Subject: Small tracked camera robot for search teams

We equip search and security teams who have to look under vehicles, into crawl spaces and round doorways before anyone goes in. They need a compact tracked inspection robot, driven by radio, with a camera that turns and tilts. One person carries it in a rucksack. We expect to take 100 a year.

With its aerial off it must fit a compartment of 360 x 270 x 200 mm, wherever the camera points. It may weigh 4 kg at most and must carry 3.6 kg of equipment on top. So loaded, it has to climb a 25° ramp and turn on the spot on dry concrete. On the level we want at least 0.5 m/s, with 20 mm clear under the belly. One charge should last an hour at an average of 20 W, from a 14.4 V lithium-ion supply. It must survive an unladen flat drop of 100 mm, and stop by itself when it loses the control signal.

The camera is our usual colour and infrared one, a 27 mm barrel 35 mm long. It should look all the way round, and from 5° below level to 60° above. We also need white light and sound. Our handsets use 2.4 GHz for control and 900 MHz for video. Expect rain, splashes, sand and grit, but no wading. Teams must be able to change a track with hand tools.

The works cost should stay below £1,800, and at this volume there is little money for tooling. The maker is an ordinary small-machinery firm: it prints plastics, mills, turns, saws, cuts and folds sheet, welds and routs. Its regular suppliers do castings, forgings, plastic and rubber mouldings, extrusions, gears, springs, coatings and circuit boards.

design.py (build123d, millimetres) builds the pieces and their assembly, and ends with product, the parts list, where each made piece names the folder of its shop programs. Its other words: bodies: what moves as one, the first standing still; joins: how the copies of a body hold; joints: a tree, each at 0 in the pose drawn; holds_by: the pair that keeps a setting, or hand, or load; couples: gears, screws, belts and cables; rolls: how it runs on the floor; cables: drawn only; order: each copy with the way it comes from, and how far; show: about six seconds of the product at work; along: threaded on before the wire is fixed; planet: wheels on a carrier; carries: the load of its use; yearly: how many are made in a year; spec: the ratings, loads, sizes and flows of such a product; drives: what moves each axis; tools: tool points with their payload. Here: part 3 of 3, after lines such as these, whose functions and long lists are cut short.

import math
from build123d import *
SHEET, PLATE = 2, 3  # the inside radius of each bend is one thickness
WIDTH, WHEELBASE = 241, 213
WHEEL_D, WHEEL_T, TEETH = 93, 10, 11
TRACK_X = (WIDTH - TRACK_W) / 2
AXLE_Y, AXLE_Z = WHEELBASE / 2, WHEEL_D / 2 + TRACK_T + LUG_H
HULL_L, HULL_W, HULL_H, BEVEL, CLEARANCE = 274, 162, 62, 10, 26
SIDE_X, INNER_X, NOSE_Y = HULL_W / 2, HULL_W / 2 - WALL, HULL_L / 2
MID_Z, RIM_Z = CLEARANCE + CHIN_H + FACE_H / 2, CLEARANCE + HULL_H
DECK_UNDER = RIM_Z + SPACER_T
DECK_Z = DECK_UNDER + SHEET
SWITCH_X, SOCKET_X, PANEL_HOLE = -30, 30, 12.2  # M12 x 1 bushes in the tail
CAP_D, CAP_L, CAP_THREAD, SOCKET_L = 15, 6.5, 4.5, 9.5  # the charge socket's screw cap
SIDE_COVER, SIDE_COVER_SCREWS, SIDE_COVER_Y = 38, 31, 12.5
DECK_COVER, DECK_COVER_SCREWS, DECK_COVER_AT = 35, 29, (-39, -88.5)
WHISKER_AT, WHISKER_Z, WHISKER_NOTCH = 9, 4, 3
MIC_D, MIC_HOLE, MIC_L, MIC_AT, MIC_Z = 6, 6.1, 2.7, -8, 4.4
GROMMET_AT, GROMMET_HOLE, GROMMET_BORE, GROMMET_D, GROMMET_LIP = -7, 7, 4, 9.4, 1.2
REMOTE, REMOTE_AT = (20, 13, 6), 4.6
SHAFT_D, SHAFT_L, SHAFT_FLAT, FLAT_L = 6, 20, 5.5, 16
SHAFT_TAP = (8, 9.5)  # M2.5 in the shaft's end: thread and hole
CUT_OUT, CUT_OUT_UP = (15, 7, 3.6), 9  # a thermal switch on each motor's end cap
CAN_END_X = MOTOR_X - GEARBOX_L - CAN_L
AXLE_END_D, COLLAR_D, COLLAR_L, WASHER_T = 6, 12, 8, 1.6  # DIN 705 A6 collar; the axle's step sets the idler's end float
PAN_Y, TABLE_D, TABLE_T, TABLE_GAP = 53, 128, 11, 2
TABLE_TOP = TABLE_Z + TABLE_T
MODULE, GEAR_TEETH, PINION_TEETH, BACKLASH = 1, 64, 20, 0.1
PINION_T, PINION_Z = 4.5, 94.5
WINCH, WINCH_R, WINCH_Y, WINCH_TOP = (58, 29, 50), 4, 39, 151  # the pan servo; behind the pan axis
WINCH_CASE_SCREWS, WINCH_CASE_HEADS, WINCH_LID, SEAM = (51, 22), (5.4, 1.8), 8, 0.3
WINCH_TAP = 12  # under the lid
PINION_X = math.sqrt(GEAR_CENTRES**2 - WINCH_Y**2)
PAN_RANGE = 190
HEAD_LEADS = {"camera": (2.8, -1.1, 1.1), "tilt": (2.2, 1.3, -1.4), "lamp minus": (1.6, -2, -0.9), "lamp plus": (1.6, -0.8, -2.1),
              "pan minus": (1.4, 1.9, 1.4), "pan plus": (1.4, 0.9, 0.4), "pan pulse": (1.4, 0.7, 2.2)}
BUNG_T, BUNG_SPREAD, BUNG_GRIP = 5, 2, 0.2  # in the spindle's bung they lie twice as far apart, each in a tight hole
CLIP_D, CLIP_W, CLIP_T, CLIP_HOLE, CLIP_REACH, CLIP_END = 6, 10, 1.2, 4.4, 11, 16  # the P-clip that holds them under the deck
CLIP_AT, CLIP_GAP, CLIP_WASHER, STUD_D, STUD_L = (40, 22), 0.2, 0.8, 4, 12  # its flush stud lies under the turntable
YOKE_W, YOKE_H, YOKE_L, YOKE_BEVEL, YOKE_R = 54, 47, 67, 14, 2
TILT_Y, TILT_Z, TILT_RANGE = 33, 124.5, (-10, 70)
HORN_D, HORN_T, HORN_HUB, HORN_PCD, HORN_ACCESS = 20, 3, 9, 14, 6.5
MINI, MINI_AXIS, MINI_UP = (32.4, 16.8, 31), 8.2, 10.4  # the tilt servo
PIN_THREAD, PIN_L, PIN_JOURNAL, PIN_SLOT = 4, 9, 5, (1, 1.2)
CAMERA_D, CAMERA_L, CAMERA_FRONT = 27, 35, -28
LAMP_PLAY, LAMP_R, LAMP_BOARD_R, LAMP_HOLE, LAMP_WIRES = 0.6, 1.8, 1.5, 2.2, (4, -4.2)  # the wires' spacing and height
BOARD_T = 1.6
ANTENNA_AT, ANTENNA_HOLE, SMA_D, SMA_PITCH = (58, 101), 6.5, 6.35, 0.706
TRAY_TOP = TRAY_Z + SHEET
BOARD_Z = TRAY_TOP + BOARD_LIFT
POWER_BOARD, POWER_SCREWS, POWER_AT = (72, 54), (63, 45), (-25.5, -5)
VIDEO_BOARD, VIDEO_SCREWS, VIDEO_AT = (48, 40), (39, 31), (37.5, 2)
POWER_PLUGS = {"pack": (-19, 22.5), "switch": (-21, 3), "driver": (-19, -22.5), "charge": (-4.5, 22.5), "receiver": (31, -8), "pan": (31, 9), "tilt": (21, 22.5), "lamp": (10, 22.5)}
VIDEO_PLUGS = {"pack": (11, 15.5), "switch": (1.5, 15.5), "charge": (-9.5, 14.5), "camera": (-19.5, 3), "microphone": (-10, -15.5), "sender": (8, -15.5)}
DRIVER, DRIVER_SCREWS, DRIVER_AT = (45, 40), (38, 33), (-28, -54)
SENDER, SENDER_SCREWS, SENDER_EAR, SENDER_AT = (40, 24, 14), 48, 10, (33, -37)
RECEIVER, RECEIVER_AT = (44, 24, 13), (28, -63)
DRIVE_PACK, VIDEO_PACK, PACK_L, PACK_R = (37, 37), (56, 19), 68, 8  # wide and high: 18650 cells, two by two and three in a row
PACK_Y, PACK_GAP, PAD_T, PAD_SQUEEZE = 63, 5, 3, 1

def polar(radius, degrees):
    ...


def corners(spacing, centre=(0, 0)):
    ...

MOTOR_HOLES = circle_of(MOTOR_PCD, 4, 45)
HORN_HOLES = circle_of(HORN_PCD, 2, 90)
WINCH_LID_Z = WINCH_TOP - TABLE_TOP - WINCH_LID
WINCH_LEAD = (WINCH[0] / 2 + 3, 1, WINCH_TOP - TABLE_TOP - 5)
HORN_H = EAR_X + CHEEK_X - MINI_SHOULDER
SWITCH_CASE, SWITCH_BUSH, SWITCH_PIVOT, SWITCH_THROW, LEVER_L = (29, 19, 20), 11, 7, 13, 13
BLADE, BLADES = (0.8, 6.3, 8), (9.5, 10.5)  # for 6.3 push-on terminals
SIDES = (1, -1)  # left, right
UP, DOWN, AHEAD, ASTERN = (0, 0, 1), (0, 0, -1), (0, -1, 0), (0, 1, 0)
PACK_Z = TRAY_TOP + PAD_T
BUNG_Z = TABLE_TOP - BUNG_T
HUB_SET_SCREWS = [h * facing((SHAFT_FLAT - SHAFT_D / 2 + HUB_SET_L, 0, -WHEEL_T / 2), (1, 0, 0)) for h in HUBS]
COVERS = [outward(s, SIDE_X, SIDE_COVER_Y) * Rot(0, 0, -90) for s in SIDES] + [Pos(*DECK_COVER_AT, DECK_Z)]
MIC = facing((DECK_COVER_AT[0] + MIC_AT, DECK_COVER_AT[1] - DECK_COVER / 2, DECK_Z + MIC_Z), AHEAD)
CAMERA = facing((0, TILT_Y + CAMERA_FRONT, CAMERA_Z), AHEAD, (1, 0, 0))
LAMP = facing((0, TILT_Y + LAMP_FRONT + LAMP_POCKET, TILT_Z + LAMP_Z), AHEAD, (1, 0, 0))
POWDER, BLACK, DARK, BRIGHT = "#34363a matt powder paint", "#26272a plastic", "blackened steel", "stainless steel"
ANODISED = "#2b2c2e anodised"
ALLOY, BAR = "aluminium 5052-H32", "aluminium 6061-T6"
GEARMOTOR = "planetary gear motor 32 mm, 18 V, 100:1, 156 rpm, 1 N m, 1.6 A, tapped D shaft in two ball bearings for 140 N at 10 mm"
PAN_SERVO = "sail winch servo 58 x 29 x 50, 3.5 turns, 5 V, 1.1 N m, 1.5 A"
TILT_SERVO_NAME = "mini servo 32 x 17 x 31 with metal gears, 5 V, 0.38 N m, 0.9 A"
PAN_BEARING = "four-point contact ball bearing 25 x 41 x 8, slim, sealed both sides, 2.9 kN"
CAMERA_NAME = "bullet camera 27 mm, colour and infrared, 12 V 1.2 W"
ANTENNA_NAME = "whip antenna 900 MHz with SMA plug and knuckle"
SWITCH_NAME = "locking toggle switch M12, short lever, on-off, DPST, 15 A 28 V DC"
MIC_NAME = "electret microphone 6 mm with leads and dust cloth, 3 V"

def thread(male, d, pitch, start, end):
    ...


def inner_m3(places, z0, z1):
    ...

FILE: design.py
def made(name, material, finish, **more):
    return {name: {"folder": name.lower().replace(" ", "_"), "material": material, "finish": finish, **more}}


def unit(name, material, finish, grams, **more):
    return {"bought": name, "material": material, "finish": finish, "grams": grams, **more}


def standard(name, finish=BRIGHT):
    return {"bought": name, "finish": finish}


def copies(name, first, last=None):
    return [f"{name}-{k}" for k in range(first, (last or first) + 1)]


def of_side(k, **counts):
    """The copies on the left (k = 0) or the right (k = 1), by how many of each a side has."""
    return [c for name, n in counts.items() for c in copies(name.replace("_", " "), k * n + 1, k * n + n)]


def put(names, way=UP, travel=30, **more):
    return {"put": [names] if isinstance(names, str) else names, "from": list(way), "travel": travel, **more}


def through_hatch(names, *moves):
    """Lowered between the lips, and then moved to its place."""
    return {"put": [names] if isinstance(names, str) else names, "path": [*map(list, moves), [0, 0, HULL_H]]}


def group(name, *steps):
    return {"group": name, "steps": list(steps)}


def first(*names):
    return {"put": list(names)}


LEFT, RIGHT = (1, 0, 0), (-1, 0, 0)
SIDE_NAMES = ("left", "right")


def running_gear_steps(k):
    side, out, inward = SIDE_NAMES[k], (LEFT, RIGHT)[k], (RIGHT, LEFT)[k]
    here = lambda **counts: of_side(k, **counts)
    return [
        group(f"{side} motor", first(*here(Motor_plate=1)), put(here(Gearmotor_case=1, Gearmotor_shaft=1), inward), put(here(Bearing_housing=1), out),
              put(here(Motor_screw=4), out), put([f"Thermal cut-out-{k + 1}"], inward)),
        put(here(Plate_gasket=1), out), put(here(Plate_spacer=2, Plate_shim=2), out),
        put(f"@{side} motor", out, 90), put(here(Plate_washer=2), out), put(here(Plate_screw=2, Keeper_screw=2), out),
        put(here(Idler_axle=1), out), *[through_hatch(c, (18 * inward[0], 0, 0), (0, -15, 0)) for c in here(Axle_washer=1, Axle_nut=1)],
        group(f"{side} drive wheel", first(*here(Drive_wheel=1)), put(here(Drive_hub=1), out), put(here(Hub_screw=4), inward),
              put(here(Wheel_bearing_inner_ring=1, Wheel_bearing_outer_ring=1), inward)),
        put(f"@{side} drive wheel", out), put(here(Hub_end_screw=1), out), put(here(Hub_set_screw=1), Plane(HUB_SET_SCREWS[k]).z_dir, WHEEL_D / 2),
        group(f"{side} idler", first(*here(Idler_wheel=1)), put(here(Idler_bush=1), out), put(here(Idler_disc=1), out), put(here(Disc_screw=2), inward)),
        put(f"@{side} idler", out, 40), put(here(Thrust_washer=1), out), put(here(Set_collar=1), out), put(here(Collar_set_screw=1), ASTERN, 10),
        put(here(Side_grommet=1), out, 10), put(here(Remote_receiver=1), out), put(here(Side_cover=1), out), put(here(Side_cover_screw=4), out),
    ]


BEARING_PARTS = ["Pan bearing outer ring-1", "Pan bearing inner ring-1", "Pan bearing balls-1", *copies("Pan bearing seal", 1, 2)]

# Screws in metal threads, the set screws and the pan servo's nut go in with medium threadlocker.
# The head's leads go down the spindle one by one with their plugs on, and the bung closes round them; so each comes out again uncut.
# Gearboxes, bearing housings and the pan gear are bedded on silicone, and grommets and whisker notches are stopped with it; it isn't drawn
ORDER = [
    first("Hull pan-1"),
    through_hatch(copies("Clinch nut", 1, 2), (0, 0, -5), (0, 20, 0)), through_hatch(copies("Clinch nut", 3, 4), (0, 0, -5), (0, -20, 0)),
    through_hatch(copies("Clinch nut", 5, 8), (0, 35, 0)), put(copies("Tray standoff", 1, 8), DOWN, 10),
    group("left side", first("Hull side-1"), put(copies("Clinch nut", 9, 12) + copies("Clinch nut", 23, 24) + copies("Plate nut", 1, 2), RIGHT)),
    group("right side", first("Hull side-2"), put(copies("Clinch nut", 13, 16) + copies("Clinch nut", 25, 26) + copies("Plate nut", 3, 4), LEFT)),
    group("left ledge", first("Hull ledge-1"), put(copies("Clinch nut", 27, 29), DOWN)), group("right ledge", first("Hull ledge-2"), put(copies("Clinch nut", 30, 32), DOWN)),
    put("@left side", LEFT), put("@right side", RIGHT), put("@left ledge"), put("@right ledge"),
    put(copies("Nose rib", 1, 2), AHEAD), put(copies("Switch guard", 1, 2), ASTERN),  # welded, the rim dressed flat, then coated with the threads plugged
    put(copies("Drain plug", 1, 2), DOWN, 10), put("Nose cover-1", AHEAD), put(copies("Nose screw", 1, 4), AHEAD),
    group("tray", first("Tray-1"), put(copies("Board standoff", 1, 12), DOWN), put(copies("Clinch nut", 21, 22), DOWN)),
    put("@tray", UP, 70), put(copies("Tray screw", 1, 4), UP, 70),
    put(["Power board-1", "Video board-1", "Motor driver-1", "Video transmitter-1", "Receiver-1"], UP, 70), put(copies("Board screw", 1, 14), UP, 70),
    *running_gear_steps(0), *running_gear_steps(1),
    through_hatch(["Switch body-1", "Switch lever-1"], (0, -13, 0), (0, -14, -2), (0, -26, 0)), through_hatch("Charge socket-1", (0, -40, 0)),
    {"put": ["Panel nut-1"], "path": [[0, 10, 0], [0, 20, 4]]}, put("Panel nut-2", ASTERN), put("Charge cap-1", ASTERN),
    # The packs are strapped to their tray on the bench, where the slots are open from both sides
    group("packs", first("Battery tray-1"), put("Battery pad-1"), put(copies("End pad", 1, 2)), put(["Drive pack-1", "Video pack-1"]),
          {"put": ["Drive pack strap-1", "Video pack strap-1"], "in_place": "tied"}),
    put("@packs", UP, 70), put(copies("Tray screw", 5, 8), UP, 70),
    group("cradle", first("Cradle-1"), put("Pivot bush-1", RIGHT, 45), put("Camera clamp-1"), put(copies("Cradle screw", 1, 2), DOWN),
          put("Lamp block-1", DOWN), put(copies("Cradle screw", 3, 4)), put("Lamp board-1", AHEAD), put(copies("Lamp screw", 1, 2), AHEAD), put("Lamp grommet-1", DOWN, 10),
          put(["Tilt servo case-1", "Tilt servo output-1"], DOWN), put(["Front ear screw-1", "Rear ear screw-1"], RIGHT), put("Tilt servo horn-1", RIGHT),
          put(["Camera body-1", "Camera lens-1"], AHEAD, 50), put("Camera set screw-1", RIGHT)),
    group("yoke", first("Yoke-1"), {"put": ["Cheek nut-1"], "path": [[-6, 0, 0], [0, 0, YOKE_H]]}),
    group("pan gear", first("Pan gear-1"), put(BEARING_PARTS, DOWN), put("Bore circlip-1", DOWN)),
    group("pan servo", first("Pan servo case-1", "Pan servo output-1"), put(copies("Lid screw", 1, 4)), put("Servo seal-1", DOWN)),  # it is bought with its lid on
    group("head", first("Turntable-1"), put("Pan spindle-1", DOWN), put(copies("Spindle screw", 1, 2)), put("@yoke"), put(copies("Yoke screw", 1, 4), UP, 50),
          put("@pan servo"), put("Pan servo screw-1", DOWN), put("Pan servo nut-1"), put("Pan servo rear screw-1"),
          put("Spindle bung-1"),
          put("Pan pinion-1", DOWN), put("Pinion screw-1", DOWN), put("@pan gear", DOWN), put("Spindle circlip-1", DOWN),  # pressed on by the inner ring
          put("@cradle", UP, 50), put(["Horn centre screw-1", *copies("Horn screw", 1, 2)], RIGHT), put("Pivot pin-1", LEFT), put("Pivot nut-1", LEFT)),
    group("deck", first("Deck-1"), put(copies("Clinch nut", 17, 20) + copies("Clinch nut", 33, 36), DOWN), put("Clip stud-1"), put("Dust ring-1"),
          put("Deck grommet-1"), put("Remote receiver-3"), put("Deck cover-1"), put(copies("Deck cover screw", 1, 4)),
          put(copies("Strap loop", 1, 2)), put(copies("Loop screw", 1, 4)),
          put(["Microphone-1", "Microphone cloth-1"], AHEAD), put("Antenna jack-1", DOWN), put("Antenna nut-1"), put("@head"), put(copies("Gear screw", 1, 4), DOWN),
          put("Lead clip-1", DOWN), put("Clip washer-1", DOWN), put("Clip nut-1", DOWN)),
    put("Deck seal-1"), put(copies("Deck spacer", 1, 4) + copies("Deck shim", 1, 6)), put("@deck"), put(copies("Deck screw", 1, 10)),
    # Each track comes endless, with its carcass in it, and is lifted on sideways while its motor plate is slack; the plate is then clamped at 15 N a run
    *[{"put": copies(layer, 1, 2), "in_place": "wound"} for layer in ("Track carcass", "Track splice", "Track")],
    put(["Antenna plug-1", "Antenna sleeve-1", "Antenna knuckle-1", "Antenna whip-1"]),
]

CLINCHED = (["Hull pan-1"] * 8 + ["Hull side-1"] * 4 + ["Hull side-2"] * 4 + ["Deck-1"] * 4 + ["Tray-1"] * 2
            + ["Hull side-1"] * 2 + ["Hull side-2"] * 2 + ["Hull ledge-1"] * 3 + ["Hull ledge-2"] * 3 + ["Deck-1"] * 4)

def lead(d, finish, *way, radius=None):
    """A cable round corner points, bent to four diameters or to a radius; a body's name holds for the points after it."""
    body, stops = "hull", []
    for item in way:
        if isinstance(item, str):
            body = item
        else:
            stops.append((body, Vector(item)))
    legs = [b[1] - a[1] for a, b in zip(stops, stops[1:])]
    room = [leg.length / 2 - 0.05 for leg in legs]
    room[0], room[-1] = legs[0].length - 0.1, legs[-1].length - 0.1
    through = [(*stops[0], legs[0])]
    for k, (body, corner) in enumerate(stops[1:-1]):
        before, after = legs[k].normalized(), legs[k + 1].normalized()
        cut = min(max((radius or 4 * d) * math.tan(math.radians(before.get_angle(after)) / 2), d), room[k], room[k + 1])
        through += [(body, corner - before * cut, before), (body, corner + after * cut, after)]
    through.append((*stops[-1], legs[-1]))
    return {"d": d, "finish": finish, "through": [[b, [round(v, 2) for v in p], [round(v, 3) for v in u.normalized()]] for b, p, u in through]}


def cores(d, finishes, apart, *way):
    """Single wires side by side."""
    shifts = [Vector(apart) * (k - (len(finishes) - 1) / 2) for k in range(len(finishes))]
    return [lead(d, finish, *[p if isinstance(p, str) else Vector(p) + shift for p in way]) for finish, shift in zip(finishes, shifts)]


def plug(centre, place, z=BOARD_Z + BOARD_T + 5):
    return Vector(centre[0] + place[0], centre[1] + place[1], z)


def rising(point, z):
    """Out of a plug and straight up to a height."""
    return [point, (point.X, point.Y, z)]


def falling(point, z):
    return rising(point, z)[::-1]


# The middle of the head's bundle: down the spindle, round a free loop that takes up the pan's twist, through the clip, and into a fold that lets the deck be laid aside
CLIP_Z = DECK_UNDER - CLIP_T - CLIP_D / 2
BUNDLE = [Vector(p) for p in ((0, PAN_Y, DECK_UNDER), (0, PAN_Y, 65), (12, 88, 65), (48, 88, 70), (50, 58, 78), (CLIP_AT[0], 40, CLIP_Z), (CLIP_AT[0], -66, CLIP_Z), (0, -66, 82), (0, -20, 82))]
BUNDLE_BEND = 12


def head_lead(name, finish, socket, leave, z, *way):
    """From the head, through its hole in the bung and along the bundle, which it leaves at a y to go at a height to its socket."""
    d, *place = HEAD_LEADS[name]
    hole = Vector(0, PAN_Y) + Vector(place) * BUNG_SPREAD
    points = [BUNDLE[0] + Vector(place)]
    for a, b, c in zip(BUNDLE, BUNDLE[1:], BUNDLE[2:]):
        along = (b - a).normalized()
        mitre = along + (c - b).normalized()
        points.append(points[-1] + along * ((b - points[-1]).dot(mitre) / along.dot(mitre)))
    return lead(d, finish, *way, "turntable", hole + (0, 0, TABLE_TOP + 9), hole + (0, 0, BUNG_Z - 3), points[0], "hull", *points[1:], (points[-1].X, leave, points[-1].Z),
                *falling(socket, z), radius=BUNDLE_BEND)


RED, DULL, YELLOW, WHITE, GREY = "#d8442e rubber", "black rubber", "#e6c23a rubber", "white rubber", "grey rubber"
PAIR, TRIPLE, BUNCHED = (RED, DULL), (RED, DULL, GREY), (0.6, 0.6, 0.9)
POWER = {name: plug(POWER_AT, place) for name, place in POWER_PLUGS.items()}
VIDEO = {name: plug(VIDEO_AT, place) for name, place in VIDEO_PLUGS.items()}
RADIO = [plug(RECEIVER_AT, (5 * k - 17.5, 6), TRAY_TOP + RECEIVER[2] - 2) for k in range(8)]
SUPPLY_IN, SIGNAL_IN = [plug(DRIVER_AT, (x, 15.5), BOARD_Z + BOARD_T + 10) for x in (-8, 8)]
MOTOR_OUT = {s: [plug(DRIVER_AT, (s * 7.5 + x, -15.5), BOARD_Z + BOARD_T + 10) for x in (-3.5, 3.5)] for s in SIDES}
SWITCH_TABS = [Vector(SWITCH_X + x, NOSE_Y - SHEET - SWITCH_CASE[2] - 5, MID_Z + z) for z, x in corners((BLADES[0], BLADES[1] + BLADE[1]))]  # flag terminals, which leave sideways
SOCKET_PINS = [Vector(SOCKET_X + x, NOSE_Y - SHEET - 10, MID_Z) for x in (-1.9, 1.9)]
SENDER_PLUG, SENDER_SMA = plug(SENDER_AT, (14, 6), TRAY_TOP + SENDER[2] + 4), plug(SENDER_AT, (14, -6), TRAY_TOP + SENDER[2] + 6)
PACK_FACE, SIDE_GROMMET, DECK_GROMMET = PACK_Y - PACK_L / 2, SIDE_COVER_Y + GROMMET_AT, Vector(DECK_COVER_AT) + (0, GROMMET_AT)
REMOTE_FACE, TWIST_R, TWIST_PITCH = REMOTE_AT - REMOTE[1] / 2, 1, 16


def pan_servo_wire(name, finish, k):
    """One of three, twisted from the servo's sleeve to the yoke."""
    sleeve = Vector(WINCH_LEAD) + Vector(0, PAN_Y + WINCH_Y, TABLE_TOP)
    start, end = Vector(34.5, 82.5, 138), Vector(23.5, 64, 127)
    run = Plane(origin=start, z_dir=end - start)
    twist = [run.from_local_coords((*polar(TWIST_R, 120 * k - 60 + 360 * s / TWIST_PITCH), s)) for s in range(0, int((end - start).length), TWIST_PITCH // 8)]
    onward = twist[-1] + (twist[-1] - twist[-2]).normalized() * 8
    return head_lead(name, finish, POWER["pan"] + (0, 2.5 * k, 0), 8 * k - 26, 77 + 2 * k, "turntable", sleeve + (-1, 1.6 * k, 0), sleeve + (7.5 + 0.5 * k, 1.6 * k, 0), *twist, onward)


def lamp_wire(name, s):
    """From its pad through the grommet, and back under the tilt servo in a bow that straightens as the head looks up."""
    pad = LAMP.position + (s * LAMP_WIRES[0] / 2, 0, LAMP_WIRES[1])
    return head_lead(name, DULL, POWER["lamp"] + (s, 0, 0), -44, 76 - s, "cradle", pad, pad + (0, 5, 0), pad + (0, 5, -12), (20 + 1.2 * s, 18, 112), (1.2 * s - 3, TILT_Y + 5, 113))


def motor_wires(s):
    """From the driver to the front terminal; from the rear terminal through the cut-out, and back to the driver."""
    front, rear = [Vector(s * (CAN_END_X - 2.5), y - AXLE_Y, AXLE_Z) for y in (-11, 11)]
    low, high = [Vector(s * (CAN_END_X - CUT_OUT[2] / 2), CUT_OUT[0] / 2 - AXLE_Y, AXLE_Z + CUT_OUT_UP + z) for z in (-1.5, 1.5)]
    return [lead(1.8, RED, *rising(MOTOR_OUT[s][0], 77), *falling(front, 77)), lead(1.2, DULL, rear, rear + (0, 6, 0), low + (0, 9.5, 0), low),
            lead(1.8, DULL, high, high + (0, 12, 0), *falling(MOTOR_OUT[s][1], high.Z))]


def side_receiver_lead(s, socket, z):
    return cores(0.8, TRIPLE, BUNCHED, (s * (SIDE_X + 4), SIDE_COVER_Y + REMOTE_FACE, AXLE_Z), (s * (SIDE_X + 4), SIDE_GROMMET, AXLE_Z), (s * 68, SIDE_GROMMET, AXLE_Z), (s * 64, -56, z),
                 *falling(socket, z))


def whisker(cover, hand, *way):
    """A remote receiver's aerial, out through the cover's notch; in the cover's coordinates."""
    points = [(hand * REMOTE[0] / 2, WHISKER_AT, WHISKER_Z), *[(hand * u, v, w) for u, v, w in way]]
    return lead(1, WHITE, *[(cover * Pos(*p)).position for p in points])


# Rails
#   14.4 V, 2.2 Ah drive pack (16.8 V full, 10 A), 10 A fuse, one pole of the power switch: motor driver (6 A with both motors at its limit) and the converter (1.1 A).
#   5 V, 3 A from the power board's converter: receiver (0.12 A with its three remotes), pan servo (1.5 A), tilt servo (0.9 A), lamp (0.16 A).
#   11.1 V, 1.8 Ah video pack, 2 A fuse, the switch's other pole, the video board's filter: camera (0.1 A), transmitter (0.3 A), microphone.
#   Charging, 0.7 A a pack: two pins of the socket each, a fuse of its own and a blocking diode, so that no pack's voltage stands on the pins.
#   Each pack's own protection board reads its thermistor, and cuts off charge and load when it is too hot or cold.
# Drives and sensors
#   Left and right gearmotor: channels 1 and 2 of the motor driver, limited to 3 A each, two wires of 0.75 mm2 each, with a thermal cut-out in series; no brakes or encoders.
#   Pan servo and tilt servo: their own drivers and potentiometers; three-core leads through the spindle to the power board, pulses from the receiver.
#   Lamp: the power board's MOSFET, two wires through the spindle. Camera: video board, screened three-core lead through the spindle.
#   Microphone: the video board's amplifier, two wires through the deck's grommet. Remote receivers: three wires each through the grommets to the receiver.
# Stop: the power switch cuts both packs from their loads; without a radio signal receiver and driver set the motors to neutral. There is no fan.
CABLES = [
    # Leads end in keyed plugs at the boards and radios, no two alike on the boards, and in screw terminals at the driver; the plugs are not drawn
    # Packs, switch and charge socket; these run along the sides, clear of the head's loop
    *cores(2.2, PAIR, (5, 0, -3), (-26, PACK_FACE, 68), (-26, POWER["pack"].Y, 68), *falling(POWER["pack"], 68)),
    *cores(1.4, PAIR, (2.5, 0, 0), *rising(Vector(38, PACK_FACE + 5, PACK_Z + VIDEO_PACK[1]), 64), *falling(VIDEO["pack"], 64)),
    *[lead(2.2, RED, *rising(POWER["switch"] + (x, 0, 0), z), (-57, 10, z), (-57, 92, z), (-57, tab.Y, tab.Z), tab) for x, z, tab in zip((-2, 2), (62, 65), SWITCH_TABS[:2])],
    *[lead(1.4, RED, *rising(VIDEO["switch"] + (x, 0, 0), z), (70, 34, z), (70, 86, z), (34, 103, z), (0, tab.Y, tab.Z), tab) for x, z, tab in zip((1.25, -1.25), (67, 69), SWITCH_TABS[2:])],
    lead(2.4, DULL, *rising(POWER["charge"], 60), (-17, 10, 60), (70, 10, 60), (70, 84, 60), (SOCKET_PINS[0].X, 106, 60), SOCKET_PINS[0]),
    lead(2.4, GREY, *rising(VIDEO["charge"], 72.5), (74, 42, 72.5), (74, 62, 63.5), (74, 86, 63.5), (SOCKET_PINS[1].X, 110, 63.5), SOCKET_PINS[1]),
    # Drive
    *cores(2.2, PAIR, (5, 0, 0), *rising(POWER["driver"], 64), *falling(SUPPLY_IN, 64)),
    *motor_wires(1), *motor_wires(-1),
    # Radio; the deck's leads have the length to lift it by 150
    lead(2.4, GREY, *rising(RADIO[0], 64), *falling(SIGNAL_IN, 64)),
    lead(3, GREY, *rising(RADIO[1], 60), *falling(POWER["receiver"], 60)),
    *side_receiver_lead(1, RADIO[7], 65), *side_receiver_lead(-1, RADIO[5], 70),
    *cores(0.8, TRIPLE, BUNCHED, (DECK_GROMMET.X + 0.6, DECK_COVER_AT[1] + REMOTE_FACE, DECK_Z + 4), DECK_GROMMET + (0.6, -0.5, DECK_Z + 4), DECK_GROMMET + (0.6, -0.5, 79),
           (-50, -72, 79), (-50, -18, 79), (-28, -18, 79), (-14, -54, 75), *falling(RADIO[6], 75)),
    # The remote receivers' aerials, whose tips stand free
    *[whisker(cover, -s, (23, 10, 4), (25.5, 26, 4), (29.5, 31.5, 4)) for cover, s in zip(COVERS, SIDES)],
    *[whisker(cover, s, (22, 9, 4), (22.5, -2, 4), (25.5, -11, 4)) for cover, s in zip(COVERS, SIDES)],
    whisker(COVERS[2], 1, (25, 9, 4.5), (35, 9, 11), (42.5, 9, 12)), whisker(COVERS[2], -1, (24, 9, 4), (29, 26, 3)),
    # Video and sound
    *cores(0.8, PAIR, BUNCHED, MIC.position + (0, MIC_L, 0), MIC.position + (0, 9, 0), DECK_GROMMET + (-0.7, 0.6, MIC.position.Z), DECK_GROMMET + (-0.7, 0.6, 83),
           (-58, -80, 83), (-58, -8, 83), (-20, -8, 68), (0, -18, 66), *falling(VIDEO["microphone"], 66)),
    lead(2.4, GREY, *rising(VIDEO["sender"], 64), *falling(SENDER_PLUG, 64)),
    lead(2.5, "#b5835a rubber", *rising(SENDER_SMA, 74), (52, -72, 78), (72, -72, 80), (74, 78, 80), (74, ANTENNA_AT[1], 70), *falling(Vector(*ANTENNA_AT, DECK_UNDER - 10), 70)),
    # Head; the camera's lead bows out to the right, and folds there as the head looks up; the tilt servo's makes a free loop behind the cradle
    pan_servo_wire("pan minus", DULL, -1), pan_servo_wire("pan plus", RED, 0), pan_servo_wire("pan pulse", YELLOW, 1),
    head_lead("tilt", DULL, POWER["tilt"], -40, 69, "cradle", (9, TILT_Y + MINI_AXIS, TILT_Z), (9, TILT_Y + 14, TILT_Z), "turntable", (11, 71, 136), (-8, 72, 140), (-12, 58, 127)),
    lamp_wire("lamp minus", -1), lamp_wire("lamp plus", 1),
    head_lead("camera", DULL, VIDEO["camera"], -8, 85, "cradle", CAMERA.position + (0, CAMERA_L, 0), CAMERA.position + (0, CAMERA_L + 14, 0), "turntable", (-22, 69, 148), (-22, 69, 120)),
]

product = {
    "name": "Compact tracked inspection robot with pan-tilt camera",
    "yearly": 100,
    "pieces": {
        **made("Hull pan", ALLOY, POWDER), **made("Hull side", ALLOY, POWDER), **made("Nose rib", ALLOY, POWDER), **made("Nose cover", ALLOY, POWDER),
        **made("Hull ledge", ALLOY, POWDER), **made("Switch guard", ALLOY, POWDER), **made("Battery tray", ALLOY, "aluminium"),
        **made("Deck", ALLOY, POWDER), **made("Motor plate", ALLOY, POWDER), **made("Tray", ALLOY, "aluminium"),
        **made("Side cover", "ABS", BLACK), **made("Deck cover", "ABS", BLACK),
        **made("Drive wheel", "HDPE", BLACK), **made("Idler wheel", "HDPE", BLACK), **made("Idler disc", "HDPE", BLACK),
        **made("Drive hub", "steel C45", "zinc steel"), **made("Bearing housing", BAR, ANODISED), **made("Idler axle", "stainless steel 303", BRIGHT),
        **made("Track", "rubber NR", "#4a4e50 rubber"), **made("Track carcass", "fabric", "#96674a fabric"), **made("Track splice", "fabric", "#96674a fabric"),
        **made("Pan gear", BAR, "dark grey anodised"), **made("Pan pinion", "brass C360", "brass"), **made("Pan spindle", BAR, "aluminium"),
        **made("Turntable", "acetal (POM)", BLACK), **made("Yoke", ALLOY, POWDER),
        **made("Cradle", ALLOY, POWDER), **made("Pivot pin", "stainless steel 303", BRIGHT, threads=[thread(True, 4, 0.7, (0, 0, 0), (0, 0, PIN_L))]),
        **made("Camera clamp", BAR, ANODISED), **made("Lamp block", BAR, ANODISED), **made("Strap loop", BAR, ANODISED),
        **made("Battery pad", "foam", "black foam"), **made("End pad", "foam", "black foam"), **made("Deck seal", "foam", "black foam"), **made("Dust ring", "felt", "black felt"),
        **made("Plate gasket", "foam", "black foam"), **made("Servo seal", "foam", "black foam"),
        **made("Lamp grommet", "rubber EPDM", "black rubber"), **made("Spindle bung", "rubber EPDM", "black rubber"),
        **made("Power board", "FR4", "green plastic"), **made("Video board", "FR4", "green plastic"), **made("Lamp board", "FR4", "#1d7a55 plastic"),
        "Gearmotor case": unit(GEARMOTOR, "steel", "zinc steel", 244, threads=inner_m3(MOTOR_HOLES, 0, -6)),
        "Gearmotor shaft": unit(GEARMOTOR, "steel C45", "steel", 6, threads=[thread(False, 2.5, 0.45, (0, 0, SHAFT_L), (0, 0, SHAFT_L - SHAFT_TAP[0]))]),
        "Thermal cut-out": unit("bimetal thermal cut-out 15 x 7 x 3.6, opens at 70 C and resets itself, 24 V DC 5 A", "bimetal in a steel case", "zinc steel", 1.5),
        "Pan servo case": unit(PAN_SERVO, "PA6-GF30", BLACK, 106, threads=[thread(False, 2, 0.4, (*p, WINCH_LID_Z), (*p, WINCH_LID_Z - WINCH_TAP)) for p in corners(WINCH_CASE_SCREWS)]),
        "Pan servo output": unit(PAN_SERVO, "brass", "brass", 2, threads=inner_m3([(0, 0)], PINION_T - 0.5, PINION_T - 7)),
        "Tilt servo case": unit(TILT_SERVO_NAME, "PA6-GF30", BLACK, 29),
        "Tilt servo output": unit(TILT_SERVO_NAME, "brass", "brass", 2, threads=inner_m3([(0, 0)], HORN_H - 1.6, HORN_H - 8.1)),
        "Tilt servo horn": unit("aluminium disc horn 20 mm for a 24-tooth servo spline", "aluminium", ANODISED, 2, threads=inner_m3(HORN_HOLES, HORN_H, HORN_H - HORN_T)),
        "Pan bearing outer ring": unit(PAN_BEARING, "bearing steel", "ground steel", 17.4),
        "Pan bearing inner ring": unit(PAN_BEARING, "bearing steel", "ground steel", 13.6),
        "Pan bearing balls": unit(PAN_BEARING, "steel balls in a brass cage", "brass", 4.5),
        "Pan bearing seal": unit(PAN_BEARING, "rubber NBR on steel", "black rubber", 0.4),
        "Bore circlip": unit("internal spiral circlip for a 41 bore, 1.7 thick", "spring steel", DARK, 5.4, flexible=True),
        "Spindle circlip": unit("external spiral circlip for a 25 shaft, 1.15 thick", "spring steel", DARK, 1.8, flexible=True),
        "Idler bush": unit("sintered bronze bush 8 x 12 x 16", "sintered bronze", "bronze", 6.6),
        "Pivot bush": unit("flanged sintered bush 3 x 6 x 4, flange 9 x 1.5", "sintered bronze", "bronze", 0.9),
        "Set collar": unit("set collar DIN 705 A6", "steel", DARK, 5, threads=[thread(False, 4, 0.7, (AXLE_END_D / 2, 0, COLLAR_L / 2), (COLLAR_D / 2, 0, COLLAR_L / 2))]),
        "Camera body": unit(CAMERA_NAME, "aluminium", ANODISED, 32),
        "Camera lens": unit(CAMERA_NAME, "glass", "#2c3a3c gloss plastic", 1),
        "Microphone": unit(MIC_NAME, "aluminium", "aluminium", 0.2),
        "Microphone cloth": unit(MIC_NAME, "felt", "black felt", 0.01),
        "Antenna jack": unit("SMA bulkhead jack on RG316 cable", "brass", "gold", 4, threads=[thread(True, SMA_D, SMA_PITCH, (0, 0, 0), (0, 0, 10))]),
        "Antenna nut": unit("SMA nut 1/4-36", "brass", "gold", 0.4, threads=[thread(False, SMA_D, SMA_PITCH, (0, 0, 0), (0, 0, 1.8))]),
        "Antenna plug": unit(ANTENNA_NAME, "brass", "gold", 7, threads=[thread(False, SMA_D, SMA_PITCH, (0, 0, 2.5), (0, 0, 8))]),
        "Antenna knuckle": unit(ANTENNA_NAME, "brass", "nickel", 1),
        "Antenna sleeve": unit(ANTENNA_NAME, "PVC", BLACK, 1),
        "Antenna whip": unit(ANTENNA_NAME, "steel wire in PVC", BLACK, 4),
        "Switch body": unit(SWITCH_NAME, "thermoset plastic and brass", BLACK, 25, threads=[thread(True, 12, 1, (0, 0, 0), (0, 0, SWITCH_BUSH))]),
        "Switch lever": unit(SWITCH_NAME, "brass", "chrome", 3),
        "Charge socket": unit("GX aviation connector, 12 mm panel socket, 4 pins, 125 V, 5 A", "zinc", "nickel", 6, threads=[thread(True, 12, 1, (0, 0, 0), (0, 0, SOCKET_L))]),
        "Charge cap": unit("screw cap M12 x 1 with a gasket, for a GX12 socket", "zinc", "nickel", 3, threads=[thread(False, 12, 1, (0, 0, 0), (0, 0, CAP_THREAD))]),
        "Panel nut": unit("panel nut M12 x 1", "brass", "nickel", 1.2, threads=[thread(False, 12, 1, (0, 0, 0), (0, 0, 2.5))]),
        "Motor driver": unit("two-channel motor driver module, 6 to 18 V, 5 A a channel, current limit set to 3 A, radio inputs, stops on signal loss", "FR4 and aluminium", "#b03a2e anodised", 22),
        "Video transmitter": unit("video and sound transmitter 900 MHz, 12 V 3.5 W", "aluminium", "aluminium", 32),
        "Receiver": unit("radio receiver 2.4 GHz, 6 channels, fail-safe, 5 V 0.3 W", "ABS", "dark grey plastic", 14),
        "Remote receiver": unit("remote receiver 2.4 GHz with two aerial whiskers, 3.3 V 0.1 W", "ABS", "dark grey plastic", 3),
        "Drive pack": unit("lithium-ion battery pack 14.4 V 2.2 Ah, 10 A, four 18650 power cells with protection and thermistor", "cells in PVC", "blue plastic", 190),
        "Video pack": unit("lithium-ion battery pack 11.1 V 1.8 Ah, three 18650 cells with protection and thermistor", "cells in PVC", "blue plastic", 140),
        **{name: unit("hook-and-loop strap 20 x 250", "nylon webbing", "black fabric", 3, flexible=True) for name in ("Drive pack strap", "Video pack strap")},
        "Lead clip": unit("nylon P-clip 6 mm, 10 wide, M4, black", "PA6", BLACK, 0.65, flexible=True),
        "Pinion screw": unit("servo horn screw M3 x 6 with a washer head of 8", "steel", "zinc steel", 0.9, threads=[thread(True, 3, 0.5, (0, 0, 0), (0, 0, -6))]),
        "Keeper screw": unit("flanged button head screw M3 x 10, ISO 7380-2", "stainless steel", DARK, 0.7, threads=[thread(True, 3, 0.5, (0, 0, 0), (0, 0, -10))]),
        **{name: unit("shim ring 3 x 6 x 1, stainless steel, DIN 988", "stainless steel", BRIGHT, 0.17) for name in ("Deck shim", "Plate shim")},
        **{f"Wheel bearing {ring} ring": standard("BEARING 688") for ring in ("inner", "outer")},
        "Side grommet": unit("rubber grommet 7 x 4 x 3", "rubber", "black rubber", 0.2), "Deck grommet": unit("rubber grommet 7 x 4 x 2", "rubber", "black rubber", 0.2),
        "Drain plug": unit("rubber drain grommet 7 x 2 with a slit membrane", "rubber", "black rubber", 0.2),
        "Clinch nut": standard("CLINCH M3"), "Plate nut": standard("CLINCH M5"), "Cheek nut": standard("CLINCH M4"), "Tray standoff": standard("STANDOFF M3x6"), "Board standoff": standard("STANDOFF M3x8"),
        "Nose screw": standard("ISO7045 M3x6", DARK), "Side cover screw": standard("ISO7045 M3x16", DARK), "Tray screw": standard("ISO7045 M3x6"), "Board screw": standard("ISO7045 M3x6"),
        "Lamp screw": standard("ISO7045 M2x6"), "Lid screw": standard("ISO7045 M2x16"), "Front ear screw": standard("ISO7045 M2.5x8"), "Rear ear screw": standard("ISO7045 M2x5"),
        "Deck screw": standard("ISO7380 M3x8"), "Deck cover screw": standard("ISO7380 M3x14"), "Loop screw": standard("ISO7380 M3x10"), "Motor screw": standard("ISO7380 M3x10"), "Hub screw": standard("ISO7380 M3x8", DARK),
        "Disc screw": standard("ISO7380 M3x20"), "Gear screw": standard("ISO7380 M3x8"), "Spindle screw": standard("ISO7380 M3x10"), "Pan servo screw": standard("ISO7380 M3x25"),
        "Yoke screw": standard("ISO7380 M3x12"), "Horn centre screw": standard("ISO7380 M3x6"), "Horn screw": standard("ISO7380 M3x5"),
        "Cradle screw": standard("ISO7380 M3x6", DARK), "Plate screw": standard("ISO7380 M5x12", DARK), "Pan servo rear screw": standard("ISO7045 M3x16", DARK),
        "Hub end screw": standard("ISO7380 M2.5x8", DARK), "Hub set screw": standard("ISO4026 M3x3", DARK), "Camera set screw": standard("ISO4026 M3x4", DARK), "Collar set screw": standard("ISO4026 M4x4", DARK),
        "Axle nut": standard("ISO7040 M8"), "Pivot nut": standard("ISO10511 M4"), "Pan servo nut": standard("ISO4032 M3"),
        "Plate washer": standard("ISO7089 M5", DARK), "Axle washer": standard("ISO7089 M8"), "Thrust washer": standard("ISO7089 M6"), "Deck spacer": standard("ISO7089 M5"),
        "Clip stud": standard("STUD M4x12"), "Clip washer": standard("ISO7089 M4"), "Clip nut": standard("ISO10511 M4"), "Plate spacer": standard("ISO7089 M5"),
    },
    "bodies": {
        "hull": ["Hull pan-1"],
        **{f"{side} drive": of_side(k, Gearmotor_shaft=1, Drive_wheel=1, Drive_hub=1, Hub_screw=4, Hub_end_screw=1, Hub_set_screw=1, Wheel_bearing_inner_ring=1) for k, side in enumerate(SIDE_NAMES)},
        **{f"{side} idler": of_side(k, Idler_wheel=1, Idler_disc=1, Idler_bush=1, Disc_screw=2) for k, side in enumerate(SIDE_NAMES)},
        "turntable": of_side(0, Turntable=1, Pan_spindle=1, Spindle_screw=2, Spindle_circlip=1, Pan_bearing_inner_ring=1, Pan_bearing_balls=1, Spindle_bung=1,
                             Pan_servo_case=1, Lid_screw=4, Servo_seal=1, Pan_servo_screw=1, Pan_servo_nut=1, Pan_servo_rear_screw=1,
                             Yoke=1, Yoke_screw=4, Cheek_nut=1, Pivot_pin=1, Pivot_nut=1, Tilt_servo_output=1, Tilt_servo_horn=1, Horn_centre_screw=1, Horn_screw=2),
        "pinion": of_side(0, Pan_servo_output=1, Pan_pinion=1, Pinion_screw=1),
        "cradle": of_side(0, Cradle=1, Pivot_bush=1, Tilt_servo_case=1, Front_ear_screw=1, Rear_ear_screw=1, Lamp_block=1, Lamp_board=1, Lamp_grommet=1, Lamp_screw=2, Cradle_screw=4,
                          Camera_clamp=1, Camera_set_screw=1, Camera_body=1, Camera_lens=1),
        "lever": ["Switch lever-1"],
    },
    "joins": [
        *[[c, "Hull pan-1", "weld"] for c in copies("Hull side", 1, 2) + copies("Nose rib", 1, 2) + copies("Switch guard", 1, 2)],  # TIG
        *[[f"Hull ledge-{k}", f"Hull side-{k}", "weld"] for k in (1, 2)],
        *[[f"Clinch nut-{k + 1}", sheet, "press"] for k, sheet in enumerate(CLINCHED)],
        *[[c, "Hull pan-1", "press"] for c in copies("Tray standoff", 1, 8)], ["Clip stud-1", "Deck-1", "press"],
        *[[c, "Tray-1", "press"] for c in copies("Board standoff", 1, 12)],
        *[[f"Plate nut-{k + 1}", f"Hull side-{k // 2 + 1}", "press"] for k in range(4)], ["Cheek nut-1", "Yoke-1", "press"],
        *[[f"Idler bush-{k}", f"Idler {part}-{k}", "press"] for k in (1, 2) for part in ("wheel", "disc")],
        *[[f"Track-{k}", f"Track carcass-{k}", "overmould"] for k in (1, 2)], *[[f"Track splice-{k}", f"Track carcass-{k}", "glue"] for k in (1, 2)],
        ["Lamp grommet-1", "Lamp block-1", "press"], ["Spindle bung-1", "Pan spindle-1", "press"], ["Servo seal-1", "Turntable-1", "press"],
        *[[f"Wheel bearing inner ring-{k}", f"Drive hub-{k}", "glue"] for k in (1, 2)],  # retaining compound
        ["Pivot bush-1", "Cradle-1", "press"], ["Pan bearing outer ring-1", "Pan gear-1", "press"], ["Pan bearing inner ring-1", "Pan spindle-1", "press"],
        *[[f"Remote receiver-{k + 1}", sheet, "glue"] for k, sheet in enumerate(("Hull side-1", "Hull side-2", "Deck-1"))],  # adhesive tape
        ["Receiver-1", "Tray-1", "glue"], ["Deck seal-1", "Hull pan-1", "glue"], ["Dust ring-1", "Deck-1", "glue"],  # adhesive tape
        *[[f"Plate gasket-{k}", f"Hull side-{k}", "glue"] for k in (1, 2)],  # adhesive tape
        *[[c, "Battery tray-1", "glue"] for c in ["Battery pad-1", *copies("End pad", 1, 2)]],  # adhesive tape
        ["Microphone-1", "Deck cover-1", "glue"], *[[f"Thermal cut-out-{k}", f"Gearmotor case-{k}", "glue"] for k in (1, 2)],  # epoxy; heat-conducting on the motors
        # Each strap goes through its buckle and closes by hook and loop
        *[[f"{pack} strap-1", c, "tie"] for pack in ("Drive pack", "Video pack") for c in ("Battery tray-1", f"{pack}-1")],
    ],
    "joints": [
        *[{"name": f"{side} {wheel}", "type": "hinge", "on": "hull", "moves": f"{side} {wheel}", "at": [s * TRACK_X, y, AXLE_Z], "axis": [1, 0, 0]}
          for side, s in zip(SIDE_NAMES, SIDES) for wheel, y in (("drive", -AXLE_Y), ("idler", AXLE_Y))],
        {"name": "pan", "type": "hinge", "on": "hull", "moves": "turntable", "at": [0, PAN_Y, DECK_Z], "axis": [0, 0, 1], "range": [-PAN_RANGE, PAN_RANGE]},
        {"name": "pinion", "type": "hinge", "on": "turntable", "moves": "pinion", "at": [PINION_X, PAN_Y + WINCH_Y, PINION_Z], "axis": [0, 0, 1]},
        {"name": "tilt", "type": "hinge", "on": "turntable", "moves": "cradle", "at": [0, TILT_Y, TILT_Z], "axis": [-1, 0, 0], "range": list(TILT_RANGE)},
        {"name": "power", "type": "hinge", "on": "hull", "moves": "lever", "at": [SWITCH_X, NOSE_Y - SHEET + SWITCH_PIVOT, MID_Z], "axis": [-1, 0, 0], "range": [0, 2 * SWITCH_THROW],
         "holds_by": ["Switch body-1", "Switch lever-1"]},
    ],
    "couples": [
        *[{"follows": f"{side} idler", "drive": f"{side} drive", "between": of_side(k, Idler_wheel=1, Drive_wheel=1), "belt": f"{layer}-{k + 1}"}
          for k, side in enumerate(SIDE_NAMES) for layer in ("Track carcass", "Track")],
        {"follows": "pinion", "drive": "pan", "ratio": GEAR_TEETH / PINION_TEETH, "between": ["Pan pinion-1", "Pan gear-1"], "planet": True},
    ],
    "drives": [
        # 156 rpm at 18 V is 125 rpm on the pack, or 0.61 m/s; the peak is the driver's limit of 3 A
        *[{"joint": f"{side} drive", "by": of_side(k, Gearmotor_case=1, Gearmotor_shaft=1), "rated": 1, "peak": 2, "speed": 750} for k, side in enumerate(SIDE_NAMES)],
        {"joint": "pan", "by": ["Pan servo case-1", "Pan servo output-1"], "rated": 1, "peak": 3.1, "speed": 67},
        {"joint": "tilt", "by": ["Tilt servo case-1", "Tilt servo output-1"], "rated": 0.13, "peak": 0.38, "speed": 300},
    ],
    "tools": [{"on": "Deck-1", "at": [0, -40, DECK_Z], "payload_kg": 3.6}],
    "rolls": {"along": list(AHEAD), "wheels": [[f"{side} {wheel}", f"{wheel.capitalize()} wheel-{k + 1}"] for k, side in enumerate(SIDE_NAMES) for wheel in ("drive", "idler")]},
    "carries": [{"on": ["Deck-1"], "newtons": 35}],
    "cables": CABLES,
    "order": ORDER,
    "show": [
        {"move": {"roll": 300}, "seconds": 1.5},
        {"light": True, "seconds": 0.3},
        {"move": {"pan": 60, "tilt": 55}, "seconds": 1},
        {"move": {"pan": -135, "tilt": -10}, "seconds": 2.9},
        {"move": {"pan": -60, "tilt": 15, "roll": 120}, "seconds": 1.2},
    ],
    "spec": {"size": [WIDTH, 324, None], "grams": 3400, "volts": 14.4, "watts": 20, "run_hours": 1},
}
